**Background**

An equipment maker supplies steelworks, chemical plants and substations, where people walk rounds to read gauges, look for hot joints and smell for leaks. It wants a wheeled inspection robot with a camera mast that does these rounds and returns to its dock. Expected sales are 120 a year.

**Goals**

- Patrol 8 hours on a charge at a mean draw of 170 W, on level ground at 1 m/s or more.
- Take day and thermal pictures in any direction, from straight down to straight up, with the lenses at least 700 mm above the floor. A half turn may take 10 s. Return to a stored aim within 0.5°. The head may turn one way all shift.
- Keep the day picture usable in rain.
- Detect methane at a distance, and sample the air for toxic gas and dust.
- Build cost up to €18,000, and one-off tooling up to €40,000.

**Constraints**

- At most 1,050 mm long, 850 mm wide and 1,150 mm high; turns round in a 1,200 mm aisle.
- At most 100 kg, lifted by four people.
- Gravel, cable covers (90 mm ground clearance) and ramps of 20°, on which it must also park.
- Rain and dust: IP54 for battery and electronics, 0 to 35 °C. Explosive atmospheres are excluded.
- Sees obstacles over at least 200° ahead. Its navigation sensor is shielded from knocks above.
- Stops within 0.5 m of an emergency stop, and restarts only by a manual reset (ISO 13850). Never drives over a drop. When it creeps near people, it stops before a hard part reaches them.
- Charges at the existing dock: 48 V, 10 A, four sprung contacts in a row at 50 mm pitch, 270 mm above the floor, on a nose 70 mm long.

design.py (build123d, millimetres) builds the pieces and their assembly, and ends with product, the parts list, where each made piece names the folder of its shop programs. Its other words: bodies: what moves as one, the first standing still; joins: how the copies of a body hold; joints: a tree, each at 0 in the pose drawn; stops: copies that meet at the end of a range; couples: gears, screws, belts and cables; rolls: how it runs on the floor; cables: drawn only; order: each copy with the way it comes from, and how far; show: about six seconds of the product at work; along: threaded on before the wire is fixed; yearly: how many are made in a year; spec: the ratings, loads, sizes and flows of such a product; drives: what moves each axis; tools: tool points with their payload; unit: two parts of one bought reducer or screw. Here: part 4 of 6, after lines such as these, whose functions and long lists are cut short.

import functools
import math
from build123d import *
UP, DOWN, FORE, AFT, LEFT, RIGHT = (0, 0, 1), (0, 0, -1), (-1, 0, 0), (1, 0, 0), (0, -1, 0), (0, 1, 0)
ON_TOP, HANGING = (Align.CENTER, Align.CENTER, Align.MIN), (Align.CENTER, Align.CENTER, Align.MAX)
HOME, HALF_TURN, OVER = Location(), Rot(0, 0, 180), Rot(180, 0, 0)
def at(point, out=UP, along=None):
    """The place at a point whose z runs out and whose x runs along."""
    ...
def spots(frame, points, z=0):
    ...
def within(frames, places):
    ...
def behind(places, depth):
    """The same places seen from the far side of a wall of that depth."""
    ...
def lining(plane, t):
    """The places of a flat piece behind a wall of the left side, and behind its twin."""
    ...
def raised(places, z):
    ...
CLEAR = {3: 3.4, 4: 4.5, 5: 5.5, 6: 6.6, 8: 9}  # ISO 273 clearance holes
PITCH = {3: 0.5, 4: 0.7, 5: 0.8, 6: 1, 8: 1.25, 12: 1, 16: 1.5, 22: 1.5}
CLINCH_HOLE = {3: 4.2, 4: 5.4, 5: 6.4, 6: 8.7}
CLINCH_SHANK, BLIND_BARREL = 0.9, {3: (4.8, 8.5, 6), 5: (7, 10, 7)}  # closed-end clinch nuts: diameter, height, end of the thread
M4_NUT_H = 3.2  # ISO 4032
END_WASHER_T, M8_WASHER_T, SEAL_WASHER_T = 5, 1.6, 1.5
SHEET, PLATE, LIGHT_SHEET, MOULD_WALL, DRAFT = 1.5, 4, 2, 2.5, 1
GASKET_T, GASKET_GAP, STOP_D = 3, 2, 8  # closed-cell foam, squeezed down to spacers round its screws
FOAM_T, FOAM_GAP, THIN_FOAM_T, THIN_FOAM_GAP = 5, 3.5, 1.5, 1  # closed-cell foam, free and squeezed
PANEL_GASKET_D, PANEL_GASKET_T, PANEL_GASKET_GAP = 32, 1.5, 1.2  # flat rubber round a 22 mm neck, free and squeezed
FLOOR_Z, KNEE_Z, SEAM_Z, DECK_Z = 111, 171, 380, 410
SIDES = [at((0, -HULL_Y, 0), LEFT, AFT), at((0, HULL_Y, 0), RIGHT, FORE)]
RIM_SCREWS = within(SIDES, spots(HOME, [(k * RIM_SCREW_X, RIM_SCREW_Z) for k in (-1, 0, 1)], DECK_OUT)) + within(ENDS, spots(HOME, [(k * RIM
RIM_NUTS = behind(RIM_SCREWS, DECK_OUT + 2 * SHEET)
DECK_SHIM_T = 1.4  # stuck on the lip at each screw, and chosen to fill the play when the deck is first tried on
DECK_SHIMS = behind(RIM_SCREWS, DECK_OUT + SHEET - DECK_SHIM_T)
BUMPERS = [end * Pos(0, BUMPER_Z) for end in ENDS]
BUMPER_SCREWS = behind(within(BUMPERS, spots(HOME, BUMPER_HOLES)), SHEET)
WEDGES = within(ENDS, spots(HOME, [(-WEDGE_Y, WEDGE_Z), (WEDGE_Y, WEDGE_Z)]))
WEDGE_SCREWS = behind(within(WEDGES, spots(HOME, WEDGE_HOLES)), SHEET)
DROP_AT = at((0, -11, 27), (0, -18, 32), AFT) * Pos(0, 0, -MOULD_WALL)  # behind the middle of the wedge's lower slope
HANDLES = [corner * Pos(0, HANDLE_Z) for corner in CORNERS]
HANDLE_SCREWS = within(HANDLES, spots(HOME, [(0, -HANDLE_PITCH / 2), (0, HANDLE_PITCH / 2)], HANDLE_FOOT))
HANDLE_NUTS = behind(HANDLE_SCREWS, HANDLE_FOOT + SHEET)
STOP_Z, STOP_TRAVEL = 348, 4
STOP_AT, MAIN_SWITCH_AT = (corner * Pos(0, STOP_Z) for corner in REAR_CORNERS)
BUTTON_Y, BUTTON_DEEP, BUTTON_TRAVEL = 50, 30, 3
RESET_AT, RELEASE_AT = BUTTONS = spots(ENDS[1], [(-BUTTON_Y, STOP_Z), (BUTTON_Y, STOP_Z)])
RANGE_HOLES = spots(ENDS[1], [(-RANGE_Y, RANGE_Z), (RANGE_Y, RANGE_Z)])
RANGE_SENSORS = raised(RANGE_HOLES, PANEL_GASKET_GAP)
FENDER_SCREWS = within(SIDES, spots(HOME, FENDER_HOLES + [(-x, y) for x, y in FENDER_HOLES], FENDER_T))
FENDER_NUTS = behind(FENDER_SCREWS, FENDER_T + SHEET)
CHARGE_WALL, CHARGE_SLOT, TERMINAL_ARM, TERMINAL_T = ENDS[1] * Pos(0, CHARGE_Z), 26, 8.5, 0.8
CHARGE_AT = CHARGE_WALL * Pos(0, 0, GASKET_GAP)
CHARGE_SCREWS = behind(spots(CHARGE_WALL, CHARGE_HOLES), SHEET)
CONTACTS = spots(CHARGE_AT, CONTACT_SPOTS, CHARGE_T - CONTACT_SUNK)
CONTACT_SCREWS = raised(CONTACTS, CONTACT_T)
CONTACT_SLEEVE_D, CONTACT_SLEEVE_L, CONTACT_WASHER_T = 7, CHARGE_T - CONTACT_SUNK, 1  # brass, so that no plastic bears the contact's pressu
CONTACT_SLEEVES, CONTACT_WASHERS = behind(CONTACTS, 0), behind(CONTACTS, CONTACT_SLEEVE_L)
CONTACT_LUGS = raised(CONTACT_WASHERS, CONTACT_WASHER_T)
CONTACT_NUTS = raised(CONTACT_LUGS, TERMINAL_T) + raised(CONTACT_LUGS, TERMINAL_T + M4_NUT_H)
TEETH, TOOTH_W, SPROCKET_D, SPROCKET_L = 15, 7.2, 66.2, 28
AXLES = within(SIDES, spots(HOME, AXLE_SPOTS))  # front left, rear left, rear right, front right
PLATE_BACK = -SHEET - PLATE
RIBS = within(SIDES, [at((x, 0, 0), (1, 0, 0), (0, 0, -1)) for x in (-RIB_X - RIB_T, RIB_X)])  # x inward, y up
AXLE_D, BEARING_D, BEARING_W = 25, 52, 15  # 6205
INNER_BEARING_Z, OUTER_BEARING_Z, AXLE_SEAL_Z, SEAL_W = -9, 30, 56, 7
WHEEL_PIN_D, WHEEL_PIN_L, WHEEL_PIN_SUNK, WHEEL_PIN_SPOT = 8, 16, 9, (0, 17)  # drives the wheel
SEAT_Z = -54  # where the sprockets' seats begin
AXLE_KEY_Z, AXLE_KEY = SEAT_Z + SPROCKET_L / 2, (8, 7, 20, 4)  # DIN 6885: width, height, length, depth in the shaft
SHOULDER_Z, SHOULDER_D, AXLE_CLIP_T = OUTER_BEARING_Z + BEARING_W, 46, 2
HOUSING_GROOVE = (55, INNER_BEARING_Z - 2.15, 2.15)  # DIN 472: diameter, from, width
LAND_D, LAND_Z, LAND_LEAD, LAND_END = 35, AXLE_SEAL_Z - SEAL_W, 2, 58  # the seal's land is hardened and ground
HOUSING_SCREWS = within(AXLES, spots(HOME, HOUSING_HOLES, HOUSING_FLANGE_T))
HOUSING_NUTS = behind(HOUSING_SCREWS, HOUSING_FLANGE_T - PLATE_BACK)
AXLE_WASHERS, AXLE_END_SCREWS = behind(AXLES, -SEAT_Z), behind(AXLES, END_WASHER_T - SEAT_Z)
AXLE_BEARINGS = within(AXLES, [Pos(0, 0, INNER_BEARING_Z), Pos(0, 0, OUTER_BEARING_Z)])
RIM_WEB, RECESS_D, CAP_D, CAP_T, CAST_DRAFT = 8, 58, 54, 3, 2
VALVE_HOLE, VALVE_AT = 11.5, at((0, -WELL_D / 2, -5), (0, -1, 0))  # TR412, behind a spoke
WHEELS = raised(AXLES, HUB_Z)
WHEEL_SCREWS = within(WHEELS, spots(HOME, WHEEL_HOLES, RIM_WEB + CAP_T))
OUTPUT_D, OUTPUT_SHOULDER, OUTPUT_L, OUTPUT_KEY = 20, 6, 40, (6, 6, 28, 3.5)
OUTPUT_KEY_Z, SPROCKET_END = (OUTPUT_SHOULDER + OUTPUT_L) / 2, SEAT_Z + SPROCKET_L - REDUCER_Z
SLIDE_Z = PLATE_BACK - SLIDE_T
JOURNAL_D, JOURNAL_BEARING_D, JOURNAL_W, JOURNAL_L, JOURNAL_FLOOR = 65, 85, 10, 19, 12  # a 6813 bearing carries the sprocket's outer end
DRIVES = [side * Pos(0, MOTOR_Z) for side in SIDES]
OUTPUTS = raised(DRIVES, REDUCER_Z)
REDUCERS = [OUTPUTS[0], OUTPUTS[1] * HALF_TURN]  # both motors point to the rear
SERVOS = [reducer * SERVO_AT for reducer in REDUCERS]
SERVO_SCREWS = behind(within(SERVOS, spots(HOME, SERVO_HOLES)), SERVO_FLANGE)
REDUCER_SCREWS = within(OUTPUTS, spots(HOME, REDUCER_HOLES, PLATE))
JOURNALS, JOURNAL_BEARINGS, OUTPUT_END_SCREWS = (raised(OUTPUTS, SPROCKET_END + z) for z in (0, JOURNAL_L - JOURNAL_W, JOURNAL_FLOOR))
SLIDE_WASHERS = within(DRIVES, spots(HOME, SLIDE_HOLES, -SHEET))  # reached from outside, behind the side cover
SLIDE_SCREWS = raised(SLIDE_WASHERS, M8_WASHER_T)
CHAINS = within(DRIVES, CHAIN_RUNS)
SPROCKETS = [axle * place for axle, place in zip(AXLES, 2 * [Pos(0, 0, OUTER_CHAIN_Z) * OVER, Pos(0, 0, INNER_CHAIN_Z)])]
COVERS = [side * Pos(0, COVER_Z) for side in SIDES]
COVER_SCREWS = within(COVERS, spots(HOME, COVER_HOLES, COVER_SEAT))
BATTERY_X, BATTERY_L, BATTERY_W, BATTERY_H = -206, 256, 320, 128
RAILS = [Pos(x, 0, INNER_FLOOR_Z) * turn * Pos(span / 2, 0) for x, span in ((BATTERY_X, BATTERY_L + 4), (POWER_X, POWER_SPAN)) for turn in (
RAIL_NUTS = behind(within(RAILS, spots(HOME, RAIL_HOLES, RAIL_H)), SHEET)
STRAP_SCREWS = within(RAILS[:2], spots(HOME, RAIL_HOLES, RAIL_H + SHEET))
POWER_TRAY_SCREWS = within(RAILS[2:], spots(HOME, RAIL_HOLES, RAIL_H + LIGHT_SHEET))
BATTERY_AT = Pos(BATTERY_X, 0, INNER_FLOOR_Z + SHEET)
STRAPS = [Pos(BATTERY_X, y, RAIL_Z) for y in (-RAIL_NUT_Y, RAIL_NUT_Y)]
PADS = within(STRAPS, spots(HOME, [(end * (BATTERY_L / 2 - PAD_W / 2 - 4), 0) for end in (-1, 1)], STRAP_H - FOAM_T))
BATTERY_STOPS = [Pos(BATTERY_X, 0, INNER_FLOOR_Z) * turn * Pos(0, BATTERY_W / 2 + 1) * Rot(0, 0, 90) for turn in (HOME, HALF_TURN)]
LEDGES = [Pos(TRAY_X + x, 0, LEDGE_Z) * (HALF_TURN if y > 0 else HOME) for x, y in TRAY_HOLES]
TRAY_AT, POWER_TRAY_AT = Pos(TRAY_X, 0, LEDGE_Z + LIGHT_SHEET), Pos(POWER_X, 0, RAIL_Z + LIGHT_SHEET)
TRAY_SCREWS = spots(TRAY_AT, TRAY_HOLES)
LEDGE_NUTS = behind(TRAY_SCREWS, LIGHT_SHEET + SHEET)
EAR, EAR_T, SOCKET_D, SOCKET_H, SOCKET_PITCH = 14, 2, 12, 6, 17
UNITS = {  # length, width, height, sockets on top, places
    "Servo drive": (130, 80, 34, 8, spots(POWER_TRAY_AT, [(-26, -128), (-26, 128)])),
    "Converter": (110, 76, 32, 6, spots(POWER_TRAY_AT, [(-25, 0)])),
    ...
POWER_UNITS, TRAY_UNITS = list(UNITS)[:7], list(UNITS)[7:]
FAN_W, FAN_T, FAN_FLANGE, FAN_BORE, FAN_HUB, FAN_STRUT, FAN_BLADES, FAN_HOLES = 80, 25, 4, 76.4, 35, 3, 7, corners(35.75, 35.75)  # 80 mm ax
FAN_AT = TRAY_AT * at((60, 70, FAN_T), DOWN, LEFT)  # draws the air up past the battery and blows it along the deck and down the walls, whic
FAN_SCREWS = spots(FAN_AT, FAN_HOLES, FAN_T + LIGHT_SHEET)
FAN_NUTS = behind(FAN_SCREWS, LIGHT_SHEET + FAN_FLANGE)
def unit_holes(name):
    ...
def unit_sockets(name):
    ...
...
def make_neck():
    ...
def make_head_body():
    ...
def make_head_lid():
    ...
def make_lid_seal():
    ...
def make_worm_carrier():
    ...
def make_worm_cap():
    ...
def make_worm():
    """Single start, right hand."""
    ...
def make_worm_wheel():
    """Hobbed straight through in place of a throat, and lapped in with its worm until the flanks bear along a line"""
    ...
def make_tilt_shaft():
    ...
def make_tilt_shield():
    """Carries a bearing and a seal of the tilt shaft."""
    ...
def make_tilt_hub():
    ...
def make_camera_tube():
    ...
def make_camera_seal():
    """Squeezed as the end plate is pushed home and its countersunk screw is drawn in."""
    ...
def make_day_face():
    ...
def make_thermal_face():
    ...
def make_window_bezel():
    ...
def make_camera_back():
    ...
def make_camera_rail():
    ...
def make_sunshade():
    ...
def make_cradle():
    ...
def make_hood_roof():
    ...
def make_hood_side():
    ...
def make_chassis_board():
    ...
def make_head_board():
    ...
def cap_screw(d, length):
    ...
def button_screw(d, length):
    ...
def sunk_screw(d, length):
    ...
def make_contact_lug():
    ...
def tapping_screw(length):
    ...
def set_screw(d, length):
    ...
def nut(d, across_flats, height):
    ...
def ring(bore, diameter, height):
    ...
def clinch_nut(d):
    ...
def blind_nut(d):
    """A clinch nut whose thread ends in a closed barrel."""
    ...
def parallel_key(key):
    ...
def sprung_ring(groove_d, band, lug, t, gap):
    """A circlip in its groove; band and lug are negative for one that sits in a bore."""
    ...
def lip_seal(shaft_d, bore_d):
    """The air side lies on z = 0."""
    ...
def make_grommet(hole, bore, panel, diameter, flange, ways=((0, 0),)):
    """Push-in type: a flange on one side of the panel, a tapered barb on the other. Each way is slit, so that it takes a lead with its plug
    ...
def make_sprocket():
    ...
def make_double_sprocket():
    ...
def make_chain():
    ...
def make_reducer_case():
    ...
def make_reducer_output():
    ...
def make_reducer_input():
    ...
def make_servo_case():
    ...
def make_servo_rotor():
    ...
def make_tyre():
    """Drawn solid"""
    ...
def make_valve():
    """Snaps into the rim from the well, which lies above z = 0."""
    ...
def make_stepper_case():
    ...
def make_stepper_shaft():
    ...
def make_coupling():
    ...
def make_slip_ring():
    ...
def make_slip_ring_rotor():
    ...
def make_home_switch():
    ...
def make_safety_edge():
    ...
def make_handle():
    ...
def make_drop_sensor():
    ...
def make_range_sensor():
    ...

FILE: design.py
def make_stop_body():
    with BuildPart() as body:
        turned([(0, -36), (10.5, -36), (10.5, -13), (11, -13), (11, 0), (16, 0), (16, 9, 1), (9.1, 9), (9.1, 2), (0, 2)])
    return body.part


def make_stop_head():
    with BuildPart() as head:
        turned([(0, 2 + STOP_TRAVEL), (9, 2 + STOP_TRAVEL), (9, 9.5 + STOP_TRAVEL), (14, 9.5 + STOP_TRAVEL), (15, 16), (20, 17), (20, 26), (0, 26)])
        fillet(head.edges().group_by(Axis.Z)[-1], 6)
    return head.part


def make_button_body():
    with BuildPart() as body:
        turned([(0, -BUTTON_DEEP), (10.5, -BUTTON_DEEP), (10.5, -13), (11, -13), (11, 0), (12.5, 0), (12.5, 2.2, 0.6), (8.6, 2.2), (8.6, -3 - BUTTON_TRAVEL), (0, -3 - BUTTON_TRAVEL)])
    return body.part


def make_button_cap():
    with BuildPart() as cap:
        rod(17, -3, 2)
    return cap.part


def make_main_switch():
    shoulder = -SHEET - PANEL_GASKET_GAP
    with BuildPart() as body:
        turned([(0, -40), (17, -40, 2), (17, shoulder), (11, shoulder), (11, 10), (6.1, 10), (6.1, -7), (8.1, -7), (8.1, -10), (0, -10)])
    return body.part


def make_main_key():
    with BuildPart() as key:
        rod(12, -9.9, 12)
        rod(16, -9.9, -7.1)
        block((-3, 3), (-10, 10), (11, 25))
        fillet(key.edges().filter_by(Axis.X).group_by(Axis.Z)[-1], 4)
    return key.part


BATTERY_SOCKETS = [(BATTERY_L / 2 - 20, y) for y in (-25, 25)]


def make_battery():
    with BuildPart() as pack:
        Box(BATTERY_L, BATTERY_W, BATTERY_H, align=ON_TOP)
        fillet(pack.edges(), 4)
        with Locations(*BATTERY_SOCKETS):
            rod(20, BATTERY_H, BATTERY_H + SOCKET_H)
    return pack.part


def unit(name):
    """A boxed unit with fixing ears and keyed sockets."""
    length, width, height = UNITS[name][:3]
    with BuildPart() as case:
        Box(length, width, height, align=ON_TOP)
        fillet(case.edges().filter_by(Axis.Z), 3)
        Box(length + 2 * EAR, width - 8, EAR_T, align=ON_TOP)
        holes(spots(HOME, unit_holes(name), EAR_T), CLEAR[4], EAR_T)
        with Locations(*unit_sockets(name)):
            rod(SOCKET_D, height, height + SOCKET_H)
    return case.part


def make_fan_frame():
    """The air leaves past the struts, on z = 0."""
    with BuildPart() as frame:
        with BuildSketch(Plane.XY, Plane.XY.offset(FAN_T - FAN_FLANGE)):
            RectangleRounded(FAN_W, FAN_W, 3.5)
        extrude(amount=FAN_FLANGE)
        rod(FAN_W - 0.4, 0, FAN_T)
        rod(FAN_BORE, 0, FAN_T, Mode.SUBTRACT)
        rod(FAN_HUB, 0, FAN_STRUT)
        with PolarLocations(0, 2, angular_range=180):
            Box(FAN_BORE + 1, 4, FAN_STRUT, align=ON_TOP)
        holes(spots(HOME, FAN_HOLES, FAN_T), 4.3, FAN_T)
    return frame.part


def make_fan_rotor():
    low, high = FAN_STRUT + 0.4, FAN_T - 0.5
    with BuildPart() as rotor:
        with PolarLocations(FAN_BORE / 4 + 5, FAN_BLADES):
            with Locations((0, 0, (low + high) / 2)):
                Box(FAN_BORE / 2 - 14, 22, 1.2, rotation=(55, 0, 0))  # flat blades
        rod(FAN_HUB, low, high)
    return rotor.part


def make_lidar_base():
    with BuildPart() as base:
        with BuildSketch():
            RectangleRounded(LIDAR_PLATE, LIDAR_PLATE, 8)
        extrude(amount=LIDAR_PLATE_T)
        rod(LIDAR_D, 0, LIDAR_WINDOW_Z)
        for start in (11, 15, 19, 23):
            groove(LIDAR_D + 1, LIDAR_D - 3, start, 1.5)
        rod(16, -8, 0)
        holes(spots(HOME, LIDAR_HOLES, LIDAR_PLATE_T), CLEAR[4], LIDAR_PLATE_T)
    return base.part


def make_lidar_window():
    with BuildPart() as window:
        block((40, 60), (-22, 22), (LIDAR_PLATE_T, LIDAR_WINDOW_Z + 9))  # its cable box
        rod(LIDAR_D, 0, LIDAR_WINDOW_Z, Mode.SUBTRACT)
        rod(LIDAR_D + 1, LIDAR_WINDOW_Z, LIDAR_CAP_Z)
    return window.part


def make_lidar_cap():
    with BuildPart() as cap:
        turned([(0, LIDAR_CAP_Z), (LIDAR_PLATE / 2, LIDAR_CAP_Z, 1), (LIDAR_PLATE / 2, LIDAR_TOP, 1), (0, LIDAR_TOP)])
    return cap.part


def make_dome_lamp():
    r = LAMP_D / 2
    with BuildPart() as lamp:
        with BuildSketch(Plane.XZ):
            with BuildLine():
                Polyline((0, LAMP_BASE + r - 3), (0, -14), (11, -14), (11, 0), (r, 0), (r, LAMP_BASE), (r - 1, LAMP_BASE))
                TangentArc((0, LAMP_BASE + r - 3), (r - 1, LAMP_BASE), tangent=(1, 0))
            make_face()
        revolve(axis=Axis.Z)
    return lamp.part


def make_antenna():
    with BuildPart() as antenna:
        turned([(0, -10), (3, -10), (3, 0), (ANTENNA_D / 2, 0), (ANTENNA_D / 2, ANTENNA_L, 1.5), (0, ANTENNA_L)])
    return antenna.part


def make_flat_antenna():
    with BuildPart() as antenna:
        Box(*FLAT_ANTENNA, align=ON_TOP)
    return antenna.part


def make_climate_probe():
    with BuildPart() as probe:
        turned([(0, -12), (8, -12), (8, 0), (PROBE_D / 2, 0), (PROBE_D / 2, PROBE_H, 4), (0, PROBE_H)])
        for start in (7, 12, 17):
            groove(PROBE_D + 1, PROBE_D - 6, start, 1.5)
    return probe.part


def make_deck_socket():
    """IEC 61076-2 M12 sockets, back to back on an M16 neck."""
    low, high = DECK_SOCKET_ENDS
    with BuildPart() as socket_body:
        turned([(0, low), (6, low, 0.5), (6, -10), (8, -10), (8, 0), (10, 0), (10, 4, 0.5), (6, 4), (6, high, 0.5), (0, high)])
    return socket_body.part


def make_breather():
    with BuildPart() as vent:
        turned([(0, -10), (8, -10), (8, 0), (11, 0), (11, 8, 2), (0, 8)])
    return vent.part


def make_speaker():
    with BuildPart() as speaker:
        block((-56, 56), (-41, 41), (-SHEET - 4, -SHEET))
        turned([(0, -27), (21, -27), (21, -18), (39, -SHEET - 4), (0, -SHEET - 4)])
        turned([(0, -14), (12, -14), (37, -SHEET), (0, -SHEET)], Mode.SUBTRACT)
        holes(spots(HOME, SPEAKER_HOLES), 3, 8)
    return speaker.part


def make_air_module():
    with BuildPart() as module:
        block((-55, 55), (-30, 30), (-SHEET - 36, -SHEET))
        holes(spots(HOME, AIR_PORTS), 20, 10)
        holes(spots(HOME, AIR_HOLES), 3, 10)
    return module.part


def make_light_bar():
    with BuildPart() as bar:
        Box(LENS_SPAN - 8, 14, 4, align=ON_TOP)
    return bar.part


def camera_module(body_front):
    with BuildPart() as module:
        block((body_front, MODULE_L / 2), (-MODULE_W / 2, MODULE_W / 2), (-MODULE_W / 2, MODULE_W / 2))
        with Locations(at((0, 0, 0), FORE)):
            rod(42, 0, TUBE_L / 2 + 1)
            rod(34, TUBE_L / 2 - 1, TUBE_L / 2 + 1, Mode.SUBTRACT)
        holes(MODULE_HOLES, 3, 8)
    return module.part


def studded_disc(diameter):
    """A lamp or sensor that lies flush in the camera's face."""
    with BuildPart() as disc:
        rod(diameter, -2.5, 0)
        rod(4, -8, 0)
    return disc.part


def make_wiper_motor():
    with BuildPart() as motor:
        rod(WIPER_D, -FACE_T - 32, -FACE_T)
        rod(8, -FACE_T, 0)
        rod(3.1, -12.1, 0, Mode.SUBTRACT)
    return motor.part


def make_wiper_arm():
    with BuildPart() as arm:
        rod(3, -12, 1)
        rod(9, 0.5, 8)
        block((-2, 2), (0, WIPER_L), (4, 7))
        block((-0.75, 0.75), (10, WIPER_L), (0.05, 4))
    return arm.part


def make_gas_detector():
    with BuildPart() as barrel:
        with Locations(at((DETECTOR_FRONT, 0, DETECTOR_Z), AFT)):
            rod(DETECTOR_D, 0, DETECTOR_L)
            rod(DETECTOR_D - 7, 0, 2, Mode.SUBTRACT)
        with Locations(at((BAND_FRONT, 0, DETECTOR_Z), AFT, RIGHT)):
            rod(BAND_D, 0, BAND_L)
            Box(2 * BAND_LUG_Y, BAND_LUG_H, BAND_L, align=ON_TOP)
        block((CRADLE_FRONT, DETECTOR_FRONT + DETECTOR_L), (-CRADLE_Y, CRADLE_Y), (0, CRADLE_TOP), Mode.SUBTRACT)
        holes(behind(spots(HOME, DETECTOR_HOLES, CRADLE_TOP), 0), 4, 8)
    return barrel.part


# ================================================================ places of the small parts
def in_head(*lists):
    return within([HEAD], [place for places in lists for place in places])


HOOD = HEAD * HOOD_AT
AXLE_KEYS, OUTPUT_KEYS = within(AXLES, [key_place(AXLE_D, AXLE_KEY, AXLE_KEY_Z)]), within(OUTPUTS, [key_place(OUTPUT_D, OUTPUT_KEY, OUTPUT_KEY_Z)])
HEAD_KEYS = in_head([key_place(SHAFT_D, HEAD_KEY, PAN_KEY_Z)], [TILT_AT * key_place(SHAFT_D, HEAD_KEY, z) for z in TILT_KEYS])
HEAD_BEARINGS = in_head([Pos(0, 0, LOW_BEARING_Z), Pos(0, 0, HIGH_BEARING_Z)], raised(TILT_SIDES, SHIELD_IN))
SHAFT_CLIPS = in_head([Pos(0, 0, BODY_FLOOR + WHEEL_TOP)], [TILT_AT * Pos(0, 0, z) for z in (TILT_GROOVES[0], TILT_GROOVES[1] + SHAFT_GROOVE_W - SHAFT_CLIP_T)])
MAGNETS = raised(within(WORM_WHEELS, [MAGNET_AT]), -2)
STOP_PINS = raised([WORM_WHEELS[1] * WHEEL_STOP_AT] + within([HEAD * TILT_SIDES[1]], SHIELD_STOPS), -STOP_PIN_L / 2)
WHEEL_PINS, VALVES = within(WHEELS, [Pos(*WHEEL_PIN_SPOT, -WHEEL_PIN_SUNK)]), within(WHEELS, [VALVE_AT])
HOOD_SIDES = [HOOD * at((0, y, 0), LEFT, AFT) for y in (SHEET - HOOD_Y, HOOD_Y)]
PANEL_NUTS = behind([STOP_AT] + LAMPS, SHEET) + [MAIN_SWITCH_AT] + behind(BUTTONS + RANGE_HOLES, SHEET)
PANEL_GASKETS = RANGE_HOLES + behind([MAIN_SWITCH_AT], SHEET)
SMALL_NUTS = behind([PROBE_AT], SHEET) + behind(DECK_FITTINGS, LIGHT_SHEET)
GASKET_STOPS, SHELL_SPACERS = behind(CHARGE_SCREWS, SHEET), behind(SHELL_SCREWS, LIGHT_SHEET)
SMALL_SEALS, LARGE_SEALS = SHELL_SCREWS, LEG_SCREWS + POST_SCREWS + BUMPER_SCREWS  # every screw that goes out through the deck or an end wall has a sealing washer or ends inside a gasket
CAMERA_SEALS = behind([FACES[0], BACKS[0], FACES[1], BACKS[1]], 0)
UNIT_SCREWS = POWER_UNIT_SCREWS + TRAY_UNIT_SCREWS
UNIT_NUTS = behind(UNIT_SCREWS, EAR_T + LIGHT_SHEET)
BOARD_SCREWS = spots(CHASSIS_BOARD_AT, CHASSIS_BOARD_HOLES, BOARD_T) + spots(HEAD * HEAD_BOARD_AT, HEAD_BOARD_HOLES, BOARD_T)
FOOT_SCREWS, LID_SCREWS = spots(HEAD, FOOT_HOLES, FOOT_FLANGE_T), spots(HOOD, LID_HOLES)
SLIP_RING_SCREWS = spots(HEAD * SLIP_RING_AT, SLIP_RING_HOLES, SLIP_RING_FLANGE)
CRADLE_SCREWS, DETECTOR_SCREWS = behind(spots(HOOD, CRADLE_HOLES), LID_T), behind(spots(HOOD, DETECTOR_HOLES, CRADLE_TOP), 10)
SHADE_SPACERS, TUBE_SCREWS, MODULE_SCREWS = (within(TUBES, places) for places in (TUBE_TOP_HOLES, TUBE_LOW_HOLES, TUBE_RAIL_HOLES))
SHADE_SCREWS, SET_SCREWS = raised(SHADE_SPACERS, SHADE_GAP + SHEET), within(TILT_HUBS, [SET_SCREW_AT])
PANES = within(FACES, [Pos(0, OPTIC_Z, FACE_T - PANE_SEAT)])


if __name__ == "__main__":
    side_lip = make_side_lip()
    end_lip = make_end_lip()
    drive_plate = make_drive_plate()
    reducer_bracket = make_reducer_bracket()
    wall_rib = make_wall_rib()
    slide_plate = make_slide_plate()
    floor_rail = make_floor_rail()
    battery_stop = make_battery_stop()
    tray_ledge = make_tray_ledge()
    fender = make_fender()
    mirrored_fender = make_mirrored_fender()
    cover_seal = make_cover_seal()
    side_cover = make_side_cover()
    wedge_hood = make_wedge_hood()
    contact_lug = make_contact_lug()
    charging_plate = make_charging_plate()
    safety_edge = make_safety_edge()
    handle = make_handle()
    drop_sensor = make_drop_sensor()
    range_sensor = make_range_sensor()
    axle_housing = make_axle_housing()
    axle = make_axle()
    bearing_sleeve = make_bearing_sleeve()
    sprocket_collar = make_sprocket_collar()
    rim = make_rim()
    hub_cap = make_hub_cap()
    tyre = make_tyre()
    valve = make_valve()
    axle_circlip = sprung_ring(HOUSING_GROOVE[0], -4.7, -6.7, AXLE_CLIP_T, 7.6)
    sprocket = make_sprocket()
    reducer_case = make_reducer_case()
    reducer_output = make_reducer_output()
    reducer_input = make_reducer_input()
    servo_motor = make_servo_case()
    servo_rotor = make_servo_rotor()
    double_sprocket = make_double_sprocket()
    chain = make_chain()
    output_journal = make_output_journal()
    battery_strap = make_battery_strap()
    battery_pad = make_battery_pad()
    servo_drive = unit("Servo drive")
    wall_grommet = make_grommet(*WALL_GROMMET)
    grommet = make_grommet(*DECK_GROMMET, GROMMET_WAYS)
    rail_stay = make_rail_stay()
    flank_filter = make_flank_filter()
    flank_pane = make_flank_pane()
    cheek_filter = make_cheek_filter()
    light_lens = make_light_lens()
    mast_leg = make_mast_leg()
    mast_beam = make_mast_beam()
    dome_lamp = make_dome_lamp()
    antenna = make_antenna()
    flat_antenna = make_flat_antenna()
    light_bar = make_light_bar()
    worm_carrier = make_worm_carrier()
    worm_cap = make_worm_cap()
    worm = make_worm()
    worm_wheel = make_worm_wheel()
    tilt_shield = make_tilt_shield()
    shaft_circlip = sprung_ring(SHAFT_GROOVE_D, 2.6, 4, SHAFT_CLIP_T, 3.6)
    stepper_motor = make_stepper_case()
    stepper_shaft = make_stepper_shaft()
    coupling = make_coupling()
    home_switch = make_home_switch()
    tilt_hub = make_tilt_hub()
    camera_tube = make_camera_tube()
    camera_seal = make_camera_seal()
    camera_back = make_camera_back()
    camera_rail = make_camera_rail()
    sunshade = make_sunshade()
    hood_side = make_hood_side()
    assembly = Compound(children=[
        HOME * make_tub(),  # Tub-1
        HOME * make_left_wall(),  # Left wall-1
        HOME * make_right_wall(),  # Right wall-1
        *[place * side_lip for place in [HOME, HALF_TURN]],  # Side lip
        *[place * end_lip for place in [HOME, HALF_TURN]],  # End lip
        *[place * drive_plate for place in raised(SIDES, PLATE_BACK)],  # Drive plate
        *[place * wall_rib for place in RIBS],  # Wall rib
        *[place * floor_rail for place in RAILS],  # Floor rail
        *[place * battery_stop for place in BATTERY_STOPS],  # Battery stop
        *[place * tray_ledge for place in LEDGES],  # Tray ledge
        *[place * fender for place in SIDES],  # Fender
        *[place * mirrored_fender for place in SIDES],  # Mirrored fender
        *[place * cover_seal for place in COVERS],  # Cover seal
        *[place * side_cover for place in COVERS],  # Side cover
        *[place * wedge_hood for place in WEDGES],  # Wedge hood
        CHARGE_WALL * make_charging_gasket(),  # Charging gasket-1
        *[place * ring(4.3, STOP_D, GASKET_GAP) for place in GASKET_STOPS],  # Gasket stop
        *[place * contact_lug for place in CONTACT_LUGS],  # Contact lug
        *[place * ring(4.3, CONTACT_SLEEVE_D, CONTACT_SLEEVE_L) for place in CONTACT_SLEEVES],  # Contact sleeve
        *[place * ring(4.3, 12, CONTACT_WASHER_T) for place in CONTACT_WASHERS],  # Contact washer
        CHARGE_AT * make_charging_block(),  # Charging block-1

        *[place * charging_plate for place in CONTACTS],  # Charging plate
        *[place * safety_edge for place in BUMPERS],  # Safety edge
        *[place * handle for place in HANDLES],  # Handle
        *[place * drop_sensor for place in within(WEDGES, [DROP_AT])],  # Drop sensor
        *[place * range_sensor for place in RANGE_SENSORS],  # Range sensor
        STOP_AT * make_stop_body(),  # Stop button-1
        STOP_AT * make_stop_head(),  # Stop button head-1
        MAIN_SWITCH_AT * make_main_switch(),  # Main switch-1
        MAIN_SWITCH_AT * make_main_key(),  # Main switch key-1
        RESET_AT * make_button_body(),  # Reset button-1
        RESET_AT * make_button_cap(),  # Reset button cap-1
        RELEASE_AT * make_button_body(),  # Release button-1
        RELEASE_AT * make_button_cap(),  # Release button cap-1
        *[place * ring(22, PANEL_GASKET_D, PANEL_GASKET_T) for place in PANEL_GASKETS],  # Panel gasket
        *[place * nut(22, 26, 5) for place in PANEL_NUTS],  # Panel nut
        *[place * clinch_nut(4) for place in RIM_NUTS],  # Lip nut
        *[place * clinch_nut(4) for place in FENDER_NUTS],  # Fender nut
        *[place * blind_nut(5) for place in HANDLE_NUTS],  # Handle nut
        *[place * clinch_nut(6) for place in HOUSING_NUTS],  # Housing nut
        *[place * clinch_nut(5) for place in RAIL_NUTS],  # Rail nut
        *[place * clinch_nut(5) for place in LEDGE_NUTS],  # Ledge nut
        *[place * ring(3.7, 9, SEAL_WASHER_T) for place in WEDGE_SCREWS],  # Wedge sealing washer
        *[place * button_screw(5, 12) for place in raised(BUMPER_SCREWS, SEAL_WASHER_T)],  # Edge screw
        *[place * tapping_screw(16) for place in raised(WEDGE_SCREWS, SEAL_WASHER_T)],  # Wedge screw
        *[place * cap_screw(5, 12) for place in HANDLE_SCREWS],  # Handle screw
        *[place * button_screw(4, 8) for place in FENDER_SCREWS],  # Fender screw with thread lock
        *[place * button_screw(4, 12) for place in CHARGE_SCREWS],  # Block screw
        *[place * sunk_screw(4, 25) for place in CONTACT_SCREWS],  # Contact screw
        *[place * nut(4, 7, M4_NUT_H) for place in CONTACT_NUTS],  # Contact nut
        *[place * button_screw(4, 8) for place in COVER_SCREWS],  # Cover screw with sealing patch
        *[place * axle_housing for place in AXLES],  # Axle housing
        *[place * axle for place in AXLES],  # Axle
        *[place * bearing_sleeve for place in raised(AXLES, INNER_BEARING_Z + BEARING_W)],  # Bearing sleeve
        *[place * sprocket_collar for place in raised(AXLES, SEAT_Z + SPROCKET_L)],  # Sprocket collar
        *[place * rim for place in WHEELS],  # Rim
        *[place * hub_cap for place in raised(WHEELS, RIM_WEB)],  # Hub cap
        *[place * tyre for place in WHEELS],  # Tyre
        *[place * valve for place in VALVES],  # Tyre valve
        *[place * ring(0, WHEEL_PIN_D, WHEEL_PIN_L) for place in WHEEL_PINS],  # Wheel pin
        *[place * ring(AXLE_D, 33.6, BEARING_W) for place in AXLE_BEARINGS],  # Axle bearing inner ring
        *[place * ring(34.2, BEARING_D, BEARING_W) for place in AXLE_BEARINGS],  # Axle bearing outer ring
        *[place * axle_circlip for place in raised(AXLES, INNER_BEARING_Z - AXLE_CLIP_T)],  # Axle circlip
        *[place * lip_seal(LAND_D, BEARING_D) for place in behind(AXLES, -AXLE_SEAL_Z)],  # Axle seal
        *[place * parallel_key(AXLE_KEY) for place in AXLE_KEYS],  # Axle key
        *[place * sprocket for place in SPROCKETS],  # Sprocket
        *[place * ring(8.4, 32, END_WASHER_T) for place in AXLE_WASHERS],  # Axle washer
        *[place * button_screw(8, 20) for place in AXLE_END_SCREWS],  # Axle screw with thread lock
        *[place * cap_screw(6, 20) for place in HOUSING_SCREWS],  # Housing screw with thread lock
        *[place * button_screw(8, 20) for place in WHEEL_SCREWS],  # Wheel screw with thread lock
        *[place * reducer_bracket for place in OUTPUTS],  # Reducer bracket
        *[place * slide_plate for place in raised(DRIVES, SLIDE_Z)],  # Slide plate
        *[place * reducer_case for place in REDUCERS],  # Reducer case
        *[place * reducer_output for place in OUTPUTS],  # Reducer output
        *[place * reducer_input for place in SERVOS],  # Reducer input
        *[place * servo_motor for place in SERVOS],  # Servo motor
        *[place * servo_rotor for place in SERVOS],  # Servo rotor
        *[place * parallel_key(OUTPUT_KEY) for place in OUTPUT_KEYS],  # Output key
        *[place * double_sprocket for place in OUTPUTS],  # Double sprocket
        *[place * output_journal for place in JOURNALS],  # Output journal
        *[place * ring(JOURNAL_D, 70, JOURNAL_W) for place in JOURNAL_BEARINGS],  # Output bearing inner ring
        *[place * ring(70.6, JOURNAL_BEARING_D, JOURNAL_W) for place in JOURNAL_BEARINGS],  # Output bearing outer ring
        *[place * chain for place in CHAINS],  # Chain
        *[place * cap_screw(6, 30) for place in OUTPUT_END_SCREWS],  # Output screw with thread lock
        *[place * cap_screw(5, 16) for place in SERVO_SCREWS],  # Servo screw with thread lock
        *[place * cap_screw(6, 14) for place in REDUCER_SCREWS],  # Reducer screw with thread lock
        *[place * ring(8.4, 16, M8_WASHER_T) for place in SLIDE_WASHERS],  # Slide washer
        *[place * cap_screw(8, 16) for place in SLIDE_SCREWS],  # Slide screw with thread lock
        POWER_TRAY_AT * make_power_tray(),  # Power tray-1
        TRAY_AT * make_electronics_tray(),  # Electronics tray-1
        *[place * battery_strap for place in STRAPS],  # Battery strap
        *[place * battery_pad for place in PADS],  # Battery pad
        CHASSIS_BOARD_AT * make_chassis_board(),  # Chassis board-1
        BATTERY_AT * make_battery(),  # Battery-1
        *[place * servo_drive for place in UNITS["Servo drive"][4]],  # Servo drive
        UNITS["Converter"][4][0] * unit("Converter"),  # Converter-1
        UNITS["Contactor"][4][0] * unit("Contactor"),  # Contactor-1
        UNITS["Fuse block"][4][0] * unit("Fuse block"),  # Fuse block-1
        UNITS["Charge diode"][4][0] * unit("Charge diode"),  # Charge diode-1
        UNITS["Safety relay"][4][0] * unit("Safety relay"),  # Safety relay-1
        UNITS["Precharge module"][4][0] * unit("Precharge module"),  # Precharge module-1
        UNITS["Computer"][4][0] * unit("Computer"),  # Computer-1
        UNITS["Router"][4][0] * unit("Router"),  # Router-1
        UNITS["Ethernet switch"][4][0] * unit("Ethernet switch"),  # Ethernet switch-1
        UNITS["Inertial unit"][4][0] * unit("Inertial unit"),  # Inertial unit-1
        FAN_AT * make_fan_frame(),  # Fan-1
        FAN_AT * make_fan_rotor(),  # Fan rotor-1
        *[place * button_screw(4, 10) for place in FAN_SCREWS],  # Fan screw with thread lock
        *[place * nut(4, 7, M4_NUT_H) for place in FAN_NUTS],  # Fan nut
        *[place * clinch_nut(4) for place in UNIT_NUTS],  # Unit nut
        *[place * ring(3, CLINCH_HOLE[3], 8) for place in CHASSIS_STANDOFFS],  # Tray standoff
        *[place * button_screw(4, 8) for place in UNIT_SCREWS],  # Unit screw with thread lock
        *[place * button_screw(5, 10) for place in STRAP_SCREWS],  # Strap screw with thread lock
        *[place * button_screw(5, 10) for place in POWER_TRAY_SCREWS],  # Power tray screw
        *[place * button_screw(5, 10) for place in TRAY_SCREWS],  # Tray screw
        *[place * button_screw(3, 6) for place in BOARD_SCREWS],  # Board screw
        HOME * make_deck(),  # Deck-1
        Pos(0, 0, DECK_Z - LIGHT_SHEET - FOAM_T) * make_deck_seal(),  # Deck seal-1
        HOME * make_lidar_pedestal(),  # Lidar pedestal-1
        HOME * make_guard_post(),  # Guard post-1
        SUPPORT_AT * make_guard_support(),  # Guard support-1
        GUARD_AT * make_guard_plate(),  # Guard plate-1
        LIDAR_AT * make_lidar_base(),  # Lidar base-1
        LIDAR_AT * make_lidar_window(),  # Lidar window-1
        LIDAR_AT * make_lidar_cap(),  # Lidar cap-1
        *[place * wall_grommet for place in BUMPERS + WEDGES],  # Wall grommet
        HOOD * Pos(*CRADLE_BORE) * make_grommet(*LID_GROMMET),  # Lid grommet-1
        *[place * grommet for place in GROMMETS],  # Grommet
        POWER_SOCKET_AT * make_deck_socket(),  # Head power socket-1
        *[place * make_deck_socket() for place in DATA_SOCKETS],  # Head data socket
        BREATHER_AT * make_breather(),  # Breather-1
        *[place * blind_nut(3) for place in PEDESTAL_NUTS],  # Pedestal nut
        *[place * clinch_nut(4) for place in LIDAR_NUTS],  # Lidar nut
        *[place * clinch_nut(5) for place in POST_NUTS],  # Post nut
        *[place * clinch_nut(5) for place in TIE_NUTS],  # Tie nut
        *[place * ring(4.3, 10, SEAL_WASHER_T) for place in SMALL_SEALS],  # Small sealing washer
        *[place * ring(5.3, 12, SEAL_WASHER_T) for place in LARGE_SEALS],  # Large sealing washer
        *[place * ring(4.5, 14, DECK_SHIM_T) for place in DECK_SHIMS],  # Deck shim
        *[place * button_screw(4, 10) for place in RIM_SCREWS],  # Deck screw
        *[place * button_screw(3, 8) for place in PEDESTAL_SCREWS],  # Pedestal screw
        *[place * cap_screw(4, 10) for place in LIDAR_SCREWS],  # Lidar screw
        *[place * button_screw(5, 10) for place in raised(POST_SCREWS, SEAL_WASHER_T)],  # Post screw with thread lock
        *[place * button_screw(5, 10) for place in TIE_SCREWS],  # Tie screw with thread lock
        *[place * button_screw(5, 12) for place in SUPPORT_SCREWS],  # Support screw
        *[place * cap_screw(6, 25) for place in GUARD_SCREWS],  # Guard screw
        HOME * make_shell(),  # Shell-1
        Pos(0, 0, SHELL_Z) * make_shell_base(),  # Shell base-1
        *[place * ring(4.3, SHELL_SPACER_D, SHELL_GAP) for place in SHELL_SPACERS],  # Shell spacer
        HOME * make_rear_rail(),  # Rear rail-1
        *[place * rail_stay for place in STAYS],  # Rail stay
        *[place * flank_filter for place in lining(FLANK, FILTER_T)],  # Flank filter
        *[place * flank_pane for place in lining(FLANK, PANE_T)],  # Flank pane
        *[place * cheek_filter for place in lining(CHEEK, FILTER_T)],  # Cheek filter
        HOME * make_mast_cover(),  # Mast cover-1
        HOME * make_left_mast_side(),  # Left mast side-1
        HOME * make_right_mast_side(),  # Right mast side-1
        Location(MAST_BACK) * make_mast_door(),  # Mast door-1
        Location(MAST_FACE) * make_air_hood(),  # Air hood-1
        *[place * light_lens for place in LENSES],  # Light lens
        *[place * mast_leg for place in LEGS],  # Mast leg
        *[place * mast_beam for place in LEGS],  # Mast beam
        Pos(PAN_X, 0, TOP_PLATE_Z) * make_mast_top_plate(),  # Mast top plate-1
        Pos(PAN_X, 0, TOP_PLATE_Z) * FOOT_PIN_AT * ring(0, FOOT_PIN_D, FOOT_PIN_L),  # Foot pin-1
        *[place * dome_lamp for place in LAMPS],  # Dome lamp
        *[place * antenna for place in ANTENNAS],  # Antenna
        *[place * flat_antenna for place in FLAT_ANTENNAS],  # Flat antenna
        *[place * nut(6, 10, 3.2) for place in behind(ANTENNAS, SHEET)],  # Antenna nut
        PROBE_AT * make_climate_probe(),  # Climate probe-1
        *[place * nut(16, 22, 5) for place in SMALL_NUTS],  # Small panel nut
        SPEAKER_AT * make_speaker(),  # Speaker-1
        AIR_AT * make_air_module(),  # Air module-1
        *[place * light_bar for place in LENSES],  # Light bar
        *[place * clinch_nut(4) for place in SHELL_NUTS],  # Shell nut
        *[place * clinch_nut(4) for place in DOOR_NUTS],  # Door nut
        *[place * clinch_nut(3) for place in AIR_HOOD_NUTS],  # Air hood nut
        *[place * clinch_nut(5) for place in LEG_NUTS],  # Leg nut
        *[place * button_screw(4, 12) for place in raised(SHELL_SCREWS, SEAL_WASHER_T)],  # Shell screw
        *[place * button_screw(4, 8) for place in DOOR_SCREWS],  # Door screw
        *[place * button_screw(3, 6) for place in AIR_HOOD_SCREWS],  # Air hood screw
        *[place * button_screw(3, 6) for place in SPEAKER_SCREWS],  # Speaker screw
        *[place * button_screw(3, 8) for place in AIR_SCREWS],  # Air module screw
        *[place * tapping_screw(13) for place in LENS_SCREWS],  # Lens screw
        *[place * button_screw(5, 10) for place in raised(LEG_SCREWS, SEAL_WASHER_T)],  # Leg screw with thread lock
        HEAD * make_head_foot(),  # Head foot-1
        HEAD * make_pan_shaft(),  # Pan shaft-1
        HEAD * Pos(0, 0, LOW_BEARING_Z + THIN_W) * make_pan_sleeve(),  # Pan sleeve-1
        HEAD * make_neck(),  # Neck-1
        HEAD * make_head_body(),  # Head body-1
        HOOD * make_head_lid(),  # Head lid-1
        HEAD * Pos(0, 0, BODY_TOP - THIN_FOAM_T) * make_lid_seal(),  # Lid seal-1
        *[place * worm_carrier for place in in_head(CARRIERS)],  # Worm carrier
        *[place * worm_cap for place in WORM_CAPS],  # Worm cap
        *[place * worm for place in WORMS],  # Worm
        *[place * worm_wheel for place in WORM_WHEELS],  # Worm wheel
        HEAD * TILT_AT * make_tilt_shaft(),  # Tilt shaft-1
        *[place * tilt_shield for place in in_head(TILT_SIDES)],  # Tilt shield
        HEAD * HEAD_BOARD_AT * make_head_board(),  # Head board-1
        *[place * ring(SHAFT_D, 23.8, THIN_W) for place in HEAD_BEARINGS],  # Head bearing inner ring
        *[place * ring(24.4, THIN_D, THIN_W) for place in HEAD_BEARINGS],  # Head bearing outer ring
        *[place * ring(WORM_JOURNAL, 8.2, WORM_BEARING_W) for place in WORM_BEARINGS],  # Worm bearing inner ring
        *[place * ring(8.8, WORM_BEARING_D, WORM_BEARING_W) for place in WORM_BEARINGS],  # Worm bearing outer ring
        *[place * ring(WORM_SHIM_BORE, WORM_BEARING_D - 0.1, WORM_SHIM_T) for place in WORM_SHIMS],  # Worm shim
        HEAD * Pos(0, 0, LOW_BEARING_Z - 1.2) * sprung_ring(NECK_GROOVE[0], -3.2, -5.4, 1.2, 4.5),  # Neck circlip-1
        *[place * shaft_circlip for place in SHAFT_CLIPS],  # Shaft circlip
        HEAD * Pos(0, 0, FOOT_H - 0.5) * OVER * lip_seal(NECK_D, PAN_SEAL_D),  # Pan seal-1
        *[place * lip_seal(TILT_NOSE_D, TILT_SEAL_D) for place in behind(in_head(TILT_SIDES), 0.5 - SHIELD_T)],  # Tilt seal
        *[place * parallel_key(HEAD_KEY) for place in HEAD_KEYS],  # Head key
        *[place * stepper_motor for place in STEPPERS],  # Stepper motor
        *[place * stepper_shaft for place in STEPPERS],  # Stepper shaft
        *[place * coupling for place in WORMS],  # Coupling
        *[place * home_switch for place in in_head(HOME_SWITCHES)],  # Home switch
        *[place * ring(0, 4, 2) for place in MAGNETS],  # Home magnet
        *[place * ring(0, STOP_PIN_D, STOP_PIN_L) for place in STOP_PINS],  # Stop pin
        HEAD * SLIP_RING_AT * make_slip_ring(),  # Slip ring-1
        HEAD * SLIP_RING_AT * make_slip_ring_rotor(),  # Slip ring rotor-1
        *[place * nut(3, 5.5, HEAD_STANDOFF_H) for place in in_head(HEAD_STANDOFFS)],  # Head standoff
        *[place * sunk_screw(3, 8) for place in in_head(STANDOFF_SCREWS)],  # Standoff screw with thread lock
        *[place * sunk_screw(6, 16) for place in FOOT_SCREWS],  # Foot screw with thread lock
        *[place * sunk_screw(4, 10) for place in in_head(PAN_SCREWS)],  # Pan shaft screw with thread lock
        *[place * button_screw(3, 6) for place in SLIP_RING_SCREWS],  # Slip ring screw
        *[place * cap_screw(4, 12) for place in in_head(NECK_SCREWS)],  # Neck screw with thread lock
        *[place * cap_screw(4, 12) for place in in_head(PAN_CARRIER_SCREWS)],  # Pan carrier screw with thread lock
        *[place * button_screw(4, 10) for place in in_head(TILT_CARRIER_SCREWS)],  # Tilt carrier screw with thread lock
        *[place * sunk_screw(3, 12) for place in in_head(HOME_SCREWS)],  # Home switch screw
        *[place * cap_screw(3, 8) for place in STEPPER_SCREWS],  # Stepper screw with thread lock
        *[place * button_screw(3, 8) for place in WORM_CAP_SCREWS],  # Worm cap screw
        *[place * sunk_screw(3, 8) for place in in_head(SHIELD_SCREWS)],  # Shield screw with thread lock
        *[place * sunk_screw(3, 8) for place in LID_SCREWS],  # Lid screw
        *[place * tilt_hub for place in TILT_HUBS],  # Tilt hub
        *[place * camera_tube for place in TUBES],  # Camera tube
        FACES[0] * make_day_face(),  # Day face-1
        FACES[1] * make_thermal_face(),  # Thermal face-1
        *[place * camera_seal for place in CAMERA_SEALS],  # Camera seal

        *[place * camera_back for place in BACKS],  # Camera back
        *[place * camera_rail for place in raised(CAMERAS, TUBE_WALL - TUBE_H / 2)],  # Camera rail
        *[place * sunshade for place in TUBES],  # Sunshade
        HOOD * make_cradle(),  # Cradle-1
        HOOD * make_hood_roof(),  # Hood roof-1
        *[place * hood_side for place in HOOD_SIDES],  # Hood side
        MODULES[0] * camera_module(-MODULE_L / 2),  # Day camera-1
        MODULES[1] * camera_module(-28),  # Thermal camera-1
        PANES[0] * ring(0, PANE_D - 0.2, PANE_SEAT),  # Day window-1
        PANES[1] * ring(0, PANE_D - 0.2, PANE_SEAT),  # Thermal window-1
        PANES[1] * Pos(0, 0, PANE_SEAT) * make_window_bezel(),  # Window bezel-1
        *[place * studded_disc(SPOT_LAMP_D) for place in spots(FACES[0], SPOT_LAMPS, FACE_T)],  # Spot lamp
        FACES[0] * Pos(*LIGHT_SENSOR_SPOT, FACE_T) * studded_disc(9),  # Light sensor-1
        WIPER_AT * make_wiper_motor(),  # Wiper motor-1
        WIPER_AT * make_wiper_arm(),  # Wiper arm-1
        HOOD * make_gas_detector(),  # Gas detector-1
        HOOD * at((DETECTOR_FRONT + 2, 0, DETECTOR_Z), FORE) * ring(0, DETECTOR_D - 7, 1.5),  # Detector window-1
        *[place * ring(3.2, 6, SHADE_GAP) for place in SHADE_SPACERS],  # Shade spacer
        *[place * sunk_screw(3, 10) for place in TILT_HUB_SCREWS],  # Hub screw with thread lock
        *[place * set_screw(4, 5) for place in SET_SCREWS],  # Hub set screw with thread lock
        *[place * sunk_screw(3, 10) for place in TUBE_SCREWS],  # Tube screw
        *[place * sunk_screw(3, 20) for place in MODULE_SCREWS],  # Module screw
        *[place * button_screw(3, 14) for place in SHADE_SCREWS],  # Shade screw
        *[place * button_screw(4, 12) for place in CRADLE_SCREWS],  # Cradle screw
        *[place * cap_screw(4, 16) for place in DETECTOR_SCREWS],  # Detector screw
        *[place * button_screw(3, 8) for place in in_head(HOOD_SCREWS)],  # Hood screw
    ])


# ================================================================ product
STEEL, FREE_STEEL, SHAFT_STEEL, ACETAL = "mild steel S235", "free-cutting steel 11SMnPb30", "stainless steel 303", "acetal (POM)"
SHEET_ALLOY, BAR_ALLOY = "aluminium 5052-H32", "aluminium 6061-T6"
BLACK, WHITE, GRAPHITE, ANODISED, DARK_STEEL, STAINLESS = "#242426 paint", "#f2f2f4 paint", "#34383e paint", "anodised aluminium", "blackened steel", "stainless steel"
SERVO = "servo motor 48 V 400 W, 1.27 N m at 3000 rpm, 60 frame, with encoder and 0.75 N m spring brake 24 V on a plug of its own"
REDUCER = "right-angle planetary reducer 40:1, 80 frame, 110 N m rated, 176 N m peak"
STEPPER = "stepper motor with NEMA 17 flange, 34 long, 1.8 degrees, 1.2 A, 0.26 N m, with plug"
STOP_BUTTON, MAIN_SWITCH = "emergency stop button 22 mm, 40 mm head, one-piece body, twist release, 2 NC, IP65 with its panel seal", "battery isolator switch 48 V 75 A with detents and sealed spindle, 22 mm neck, IP67"
LIDAR, DETECTOR = "16-line lidar 10 W, Ethernet with IEEE 802.3af power, 360 degrees", "laser methane detector 12 V 2 W, RS-485"
SLIP_RING, WIPER = "capsule slip ring 22 mm, 12 ways 2 A, of which 8 are two 100 Mbit Ethernet channels", "camera wiper with gear motor 12 V 1 W and position sensor"
BUTTON, FAN = "panel push button 22 mm, momentary, flush, 2 NO, IP65", "axial fan 80 x 80 x 25, 24 V 2.4 W, 64 m3/h, ball bearings"
OUTPUT_BEARING = "deep groove ball bearing 6813-2RS C3, 65 x 85 x 10"


def made(folder, material, finish):
    return {"folder": folder, "material": material, "finish": finish}


def bought(name, material, finish, grams, **more):
    return {"bought": name, "material": material, "finish": finish, "grams": grams, **more}


def xyz(vector):
    return [round(value, 4) + 0 for value in Vector(vector)]


def point(place, x=0, y=0, z=0):
    return xyz((place * Pos(x, y, z)).position)


def axis(place):
    return xyz(place.z_axis.direction)


def female(places, d, depth):
    return [{"male": False, "d": d, "pitch": PITCH[d], "from": point(place), "to": point(place, z=-depth)} for place in places]


def male(d, start, end):
    return [{"male": True, "d": d, "pitch": PITCH[d], "from": [0, 0, start], "to": [0, 0, end]}]


def blind_thread(d):
    return female([Pos(0, 0, -CLINCH_SHANK) * OVER], d, CLINCH_SHANK + BLIND_BARREL[d][2])


def copies(piece, last, first=1):
    return [f"{piece}-{k}" for k in range(first, last + 1)]


def nth(piece, k, each):
    """The copies that belong to the k-th of several like units."""
    return copies(piece, k * each, (k - 1) * each + 1)


def numbered(k, *pieces):
    return [f"{piece}-{k}" for piece in pieces]


def joined(kind, parts, *hosts):
    """The parts are shared out evenly among the hosts."""
    return [[part, hosts[k * len(hosts) // len(parts)], kind] for k, part in enumerate(parts)]


def hinge(name, on, place, **more):
    return {"name": name, "type": "hinge", "on": on, "moves": name, "at": point(place), "axis": axis(place), **more}


def put(parts, way=None, travel=0):
    return {"put": [parts] if isinstance(parts, str) else parts, **({"from": xyz(way), "travel": travel} if way else {})}


def lead_in(parts, *moves):
    return {"put": [parts] if isinstance(parts, str) else parts, "path": [xyz(move) for move in moves]}


def fit(piece, places, travel=30, only=None, sense=1):
    """Copies that come in along their own axes; those with parallel axes share a step."""
    steps = {}
    for k, place in enumerate(places, 1):
        if only is None or f"{piece}-{k}" in only:
            steps.setdefault(tuple(xyz(place.z_axis.direction * sense)), []).append(f"{piece}-{k}")
    return [put(parts, way, travel) for way, parts in steps.items()]


def fit_nth(piece, places, k, of, travel=30, sense=1):
    return fit(piece, places, travel, nth(piece, k, len(places) // of), sense)


def group(name, *steps):
    return {"group": name, "steps": list(steps)}


def with_nuts(sheet, way, travel, *nuts):
    """A piece of the hull whose nuts are pressed in before it is welded on."""
    pressed = [step for piece, places, numbers in nuts for step in fit(piece, places, 10, [f"{piece}-{n}" for n in numbers])]
    return [group(sheet.lower(), put(sheet), *pressed), put(f"@{sheet.lower()}", way, travel)]


def bearing(name, k):
    return numbered(k, f"{name} inner ring", f"{name} outer ring")


def axle_steps(k):
    out = AXLES[k - 1].z_axis.direction
    return [
        group(f"axle {k}", put(f"Axle housing-{k}"), put(f"Axle seal-{k}", out, 20), put(bearing("Axle bearing", 2 * k), -out, 70), put(f"Bearing sleeve-{k}", -out, 60), put(bearing("Axle bearing", 2 * k - 1), -out, 30),
              put(f"Axle circlip-{k}", -out, 20), put(f"Axle-{k}", out, 120), put(f"Wheel pin-{k}", out, 20), put(f"Sprocket collar-{k}", -out, 50), put(f"Axle key-{k}", AXLE_KEYS[k - 1].z_axis.direction, 20)),
        put(f"@axle {k}", out, 80), *fit_nth("Housing screw with thread lock", HOUSING_SCREWS, k, 4, 90),
        put(f"Sprocket-{k}", -out, 32), put(f"Axle washer-{k}", -out, 10), put(f"Axle screw with thread lock-{k}", -out, 25)]


def drive_steps(k):
    out = DRIVES[k - 1].z_axis.direction
    return [
        group(f"cage {k}", put(f"Slide plate-{k}"), put(f"Reducer bracket-{k}", -out, 20)),
        group(f"journal {k}", put(f"Output journal-{k}"), put(bearing("Output bearing", k), out, 20)),
        group(f"drive {k}", put(numbered(k, "Reducer case", "Reducer output", "Reducer input")), put(numbered(k, "Servo motor", "Servo rotor"), AFT, 50),
              *fit_nth("Servo screw with thread lock", SERVO_SCREWS, k, 2, 160), *fit_nth("Output key", OUTPUT_KEYS, k, 2, 40),
              put(f"@cage {k}", out, 50), *fit_nth("Reducer screw with thread lock", REDUCER_SCREWS, k, 2, 90),
              put(f"Double sprocket-{k}", out, 80), put(f"@journal {k}", out, 30), put(f"Output screw with thread lock-{k}", out, 50)),
        lead_in(f"@drive {k}", out * -15, (0, 0, 220)), *fit_nth("Slide washer", SLIDE_WASHERS, k, 2), *fit_nth("Slide screw with thread lock", SLIDE_SCREWS, k, 2),
        *({"put": [chain], "in_place": "threaded"} for chain in nth("Chain", k, 2))]


def wheel_steps(k):
    out = AXLES[k - 1].z_axis.direction
    return [group(f"wheel {k}", put(f"Rim-{k}"), *fit_nth("Tyre valve", VALVES, k, 4), put(f"Tyre-{k}", -out, 100)), put(f"@wheel {k}", out, 120), put(f"Hub cap-{k}", out, 40), *fit_nth("Wheel screw with thread lock", WHEEL_SCREWS, k, 4, 50)]


def worm_steps(k):
    return group(f"worm drive {k}", put(f"Worm carrier-{k}"), put(bearing("Worm bearing", 2 * k - 1), FORE, 70), lead_in(f"Coupling-{k}", (0, 0, 40)), put(f"Worm-{k}", FORE, 80),
                 put(bearing("Worm bearing", 2 * k), FORE, 30), put(f"Worm shim-{k}", FORE, 20), put(f"Worm cap-{k}", FORE, 20), *fit_nth("Worm cap screw", WORM_CAP_SCREWS, k, 2),
                 put(numbered(k, "Stepper motor", "Stepper shaft"), AFT, 40), *fit_nth("Stepper screw with thread lock", STEPPER_SCREWS, k, 2, 12))


def shield_steps(k, *pins):
    out = TILT_SIDES[k - 1].z_axis.direction
    return [group(f"shield {k}", put(f"Tilt shield-{k}"), put(bearing("Head bearing", k + 2), -out, 20), put(f"Tilt seal-{k}", out, 20), *pins), put(f"@shield {k}", out, 60), *fit_nth("Shield screw with thread lock", in_head(SHIELD_SCREWS), k, 2)]


def camera_steps(k, module, face):
    out = TILT_SIDES[k - 1].z_axis.direction
    return [
        group(f"housing {k}", put(f"Camera tube-{k}"), put(f"Tilt hub-{k}", -out, 30), *fit_nth("Hub screw with thread lock", TILT_HUB_SCREWS, k, 2)),
        put(f"@housing {k}", out, 40), *fit_nth("Hub set screw with thread lock", SET_SCREWS, k, 2, 70), put(f"Camera rail-{k}", FORE, 110), put(module, FORE, 120), *fit_nth("Module screw", MODULE_SCREWS, k, 2),
        put(f"Camera seal-{2 * k - 1}", FORE, 30), put(face, FORE, 50), put(f"Camera seal-{2 * k}", AFT, 60), put(f"Camera back-{k}", AFT, 60), *fit_nth("Tube screw", TUBE_SCREWS, k, 2), *fit_nth("Shade spacer", SHADE_SPACERS, k, 2), put(f"Sunshade-{k}", UP, 50), *fit_nth("Shade screw", SHADE_SCREWS, k, 2)]


def unit_steps(names, first, last):
    screws = [put(copies(name, len(UNITS[name][4])), UP, 30) for name in names]
    return [*fit("Unit nut", UNIT_NUTS, 30, copies("Unit nut", last, first)), *screws, *fit("Unit screw with thread lock", UNIT_SCREWS, 70, copies("Unit screw with thread lock", last, first))]


POWER_FIXINGS, DECK_FIXINGS = len(POWER_UNIT_SCREWS), len(LEG_SCREWS + POST_SCREWS)
HULL_STEPS = [
    put("Tub-1"),
    *with_nuts("Left wall-1", LEFT, 70, ("Fender nut", FENDER_NUTS, range(1, 7)), ("Handle nut", HANDLE_NUTS, (1, 2, 7, 8))),
    *with_nuts("Right wall-1", RIGHT, 70, ("Fender nut", FENDER_NUTS, range(7, 13)), ("Handle nut", HANDLE_NUTS, range(3, 7))),
    *(step for k in range(1, 5) for step in with_nuts(f"Floor rail-{k}", UP, 300, ("Rail nut", RAIL_NUTS, (2 * k - 1, 2 * k)))),
    *(step for k, inward in ((1, RIGHT), (2, LEFT)) for step in (
        *with_nuts(f"Drive plate-{k}", inward, 60, ("Housing nut", HOUSING_NUTS, range(8 * k - 7, 8 * k + 1))),
        *with_nuts(f"Side lip-{k}", UP, 50, ("Lip nut", RIM_NUTS, range(3 * k - 2, 3 * k + 1))), put(nth("Wall rib", k, 2), inward, 60),
        *(step for n in (k, k + 2) for step in with_nuts(f"Tray ledge-{n}", inward, 60, ("Ledge nut", LEDGE_NUTS, [n]))))),
    *(step for k in (1, 2) for step in with_nuts(f"End lip-{k}", UP, 50, ("Lip nut", RIM_NUTS, (2 * k + 5, 2 * k + 6)))), put(copies("Battery stop", 2), UP, 300),
    *fit("Wall grommet", BUMPERS + WEDGES, 10), *fit("Safety edge", BUMPERS), *fit("Large sealing washer", LARGE_SEALS, 15, copies("Large sealing washer", len(LARGE_SEALS), DECK_FIXINGS + 1)),
    *fit("Edge screw", BUMPER_SCREWS, 15), *fit("Handle", HANDLES), *fit("Handle screw", HANDLE_SCREWS),
    *(step for k, place in enumerate(WEDGES, 1) for step in (group(f"drop sensor {k}", put(f"Wedge hood-{k}"), put(f"Drop sensor-{k}", axis(place * OVER), 45)), put(f"@drop sensor {k}", axis(place), 30))),
    *fit("Wedge sealing washer", WEDGE_SCREWS), *fit("Wedge screw", WEDGE_SCREWS),
    *fit("Fender", SIDES), *fit("Mirrored fender", SIDES), *fit("Fender screw with thread lock", FENDER_SCREWS, 130),
    group("charging contacts", put("Charging block-1"), *fit("Charging plate", CONTACTS), *fit("Contact screw", CONTACT_SCREWS), *fit("Contact sleeve", CONTACT_SLEEVES), *fit("Contact washer", CONTACT_WASHERS, 20),
          *fit("Contact lug", CONTACT_LUGS, 20), *fit("Contact nut", CONTACT_NUTS, 20, copies("Contact nut", 4)), *fit("Contact nut", CONTACT_NUTS, 20, copies("Contact nut", 8, 5))),
    put("Charging gasket-1", AFT, 20), put(copies("Gasket stop", len(CHARGE_SCREWS)), AFT, 10), put("@charging contacts", AFT, 30), *fit("Block screw", CHARGE_SCREWS),
    put(["Stop button-1", "Stop button head-1"], axis(STOP_AT), 50), *fit("Panel nut", PANEL_NUTS, 45, ["Panel nut-1"]),
    group("sealed switch", put(["Main switch-1", "Main switch key-1"]), put("Panel gasket-3", axis(MAIN_SWITCH_AT), 40)), put("@sealed switch", axis(MAIN_SWITCH_AT * OVER), 40), *fit("Panel nut", PANEL_NUTS, 40, ["Panel nut-4"]),
    put(numbered(1, "Reset button", "Reset button cap"), AFT, 40), put(numbered(1, "Release button", "Release button cap"), AFT, 40),
    *(step for k in (1, 2) for step in (group(f"range sensor {k}", put(f"Range sensor-{k}"), put(f"Panel gasket-{k}", FORE, 40)), put(f"@range sensor {k}", AFT, 40))),
    *fit("Panel nut", PANEL_NUTS, 40, copies("Panel nut", 8, 5)),
    *(step for k in range(1, 5) for step in axle_steps(k)),
    group("power tray", put("Power tray-1"), *unit_steps(POWER_UNITS, 1, POWER_FIXINGS)), put("@power tray", UP, 300), *fit("Power tray screw", POWER_TRAY_SCREWS, 70),
    *drive_steps(1), *drive_steps(2),
    put("Battery-1", UP, 320), *(step for k in (1, 2) for step in (group(f"strap {k}", put(f"Battery strap-{k}"), put(nth("Battery pad", k, 2), DOWN, 120)), put(f"@strap {k}", UP, 300))),
    *fit("Strap screw with thread lock", STRAP_SCREWS, 120),
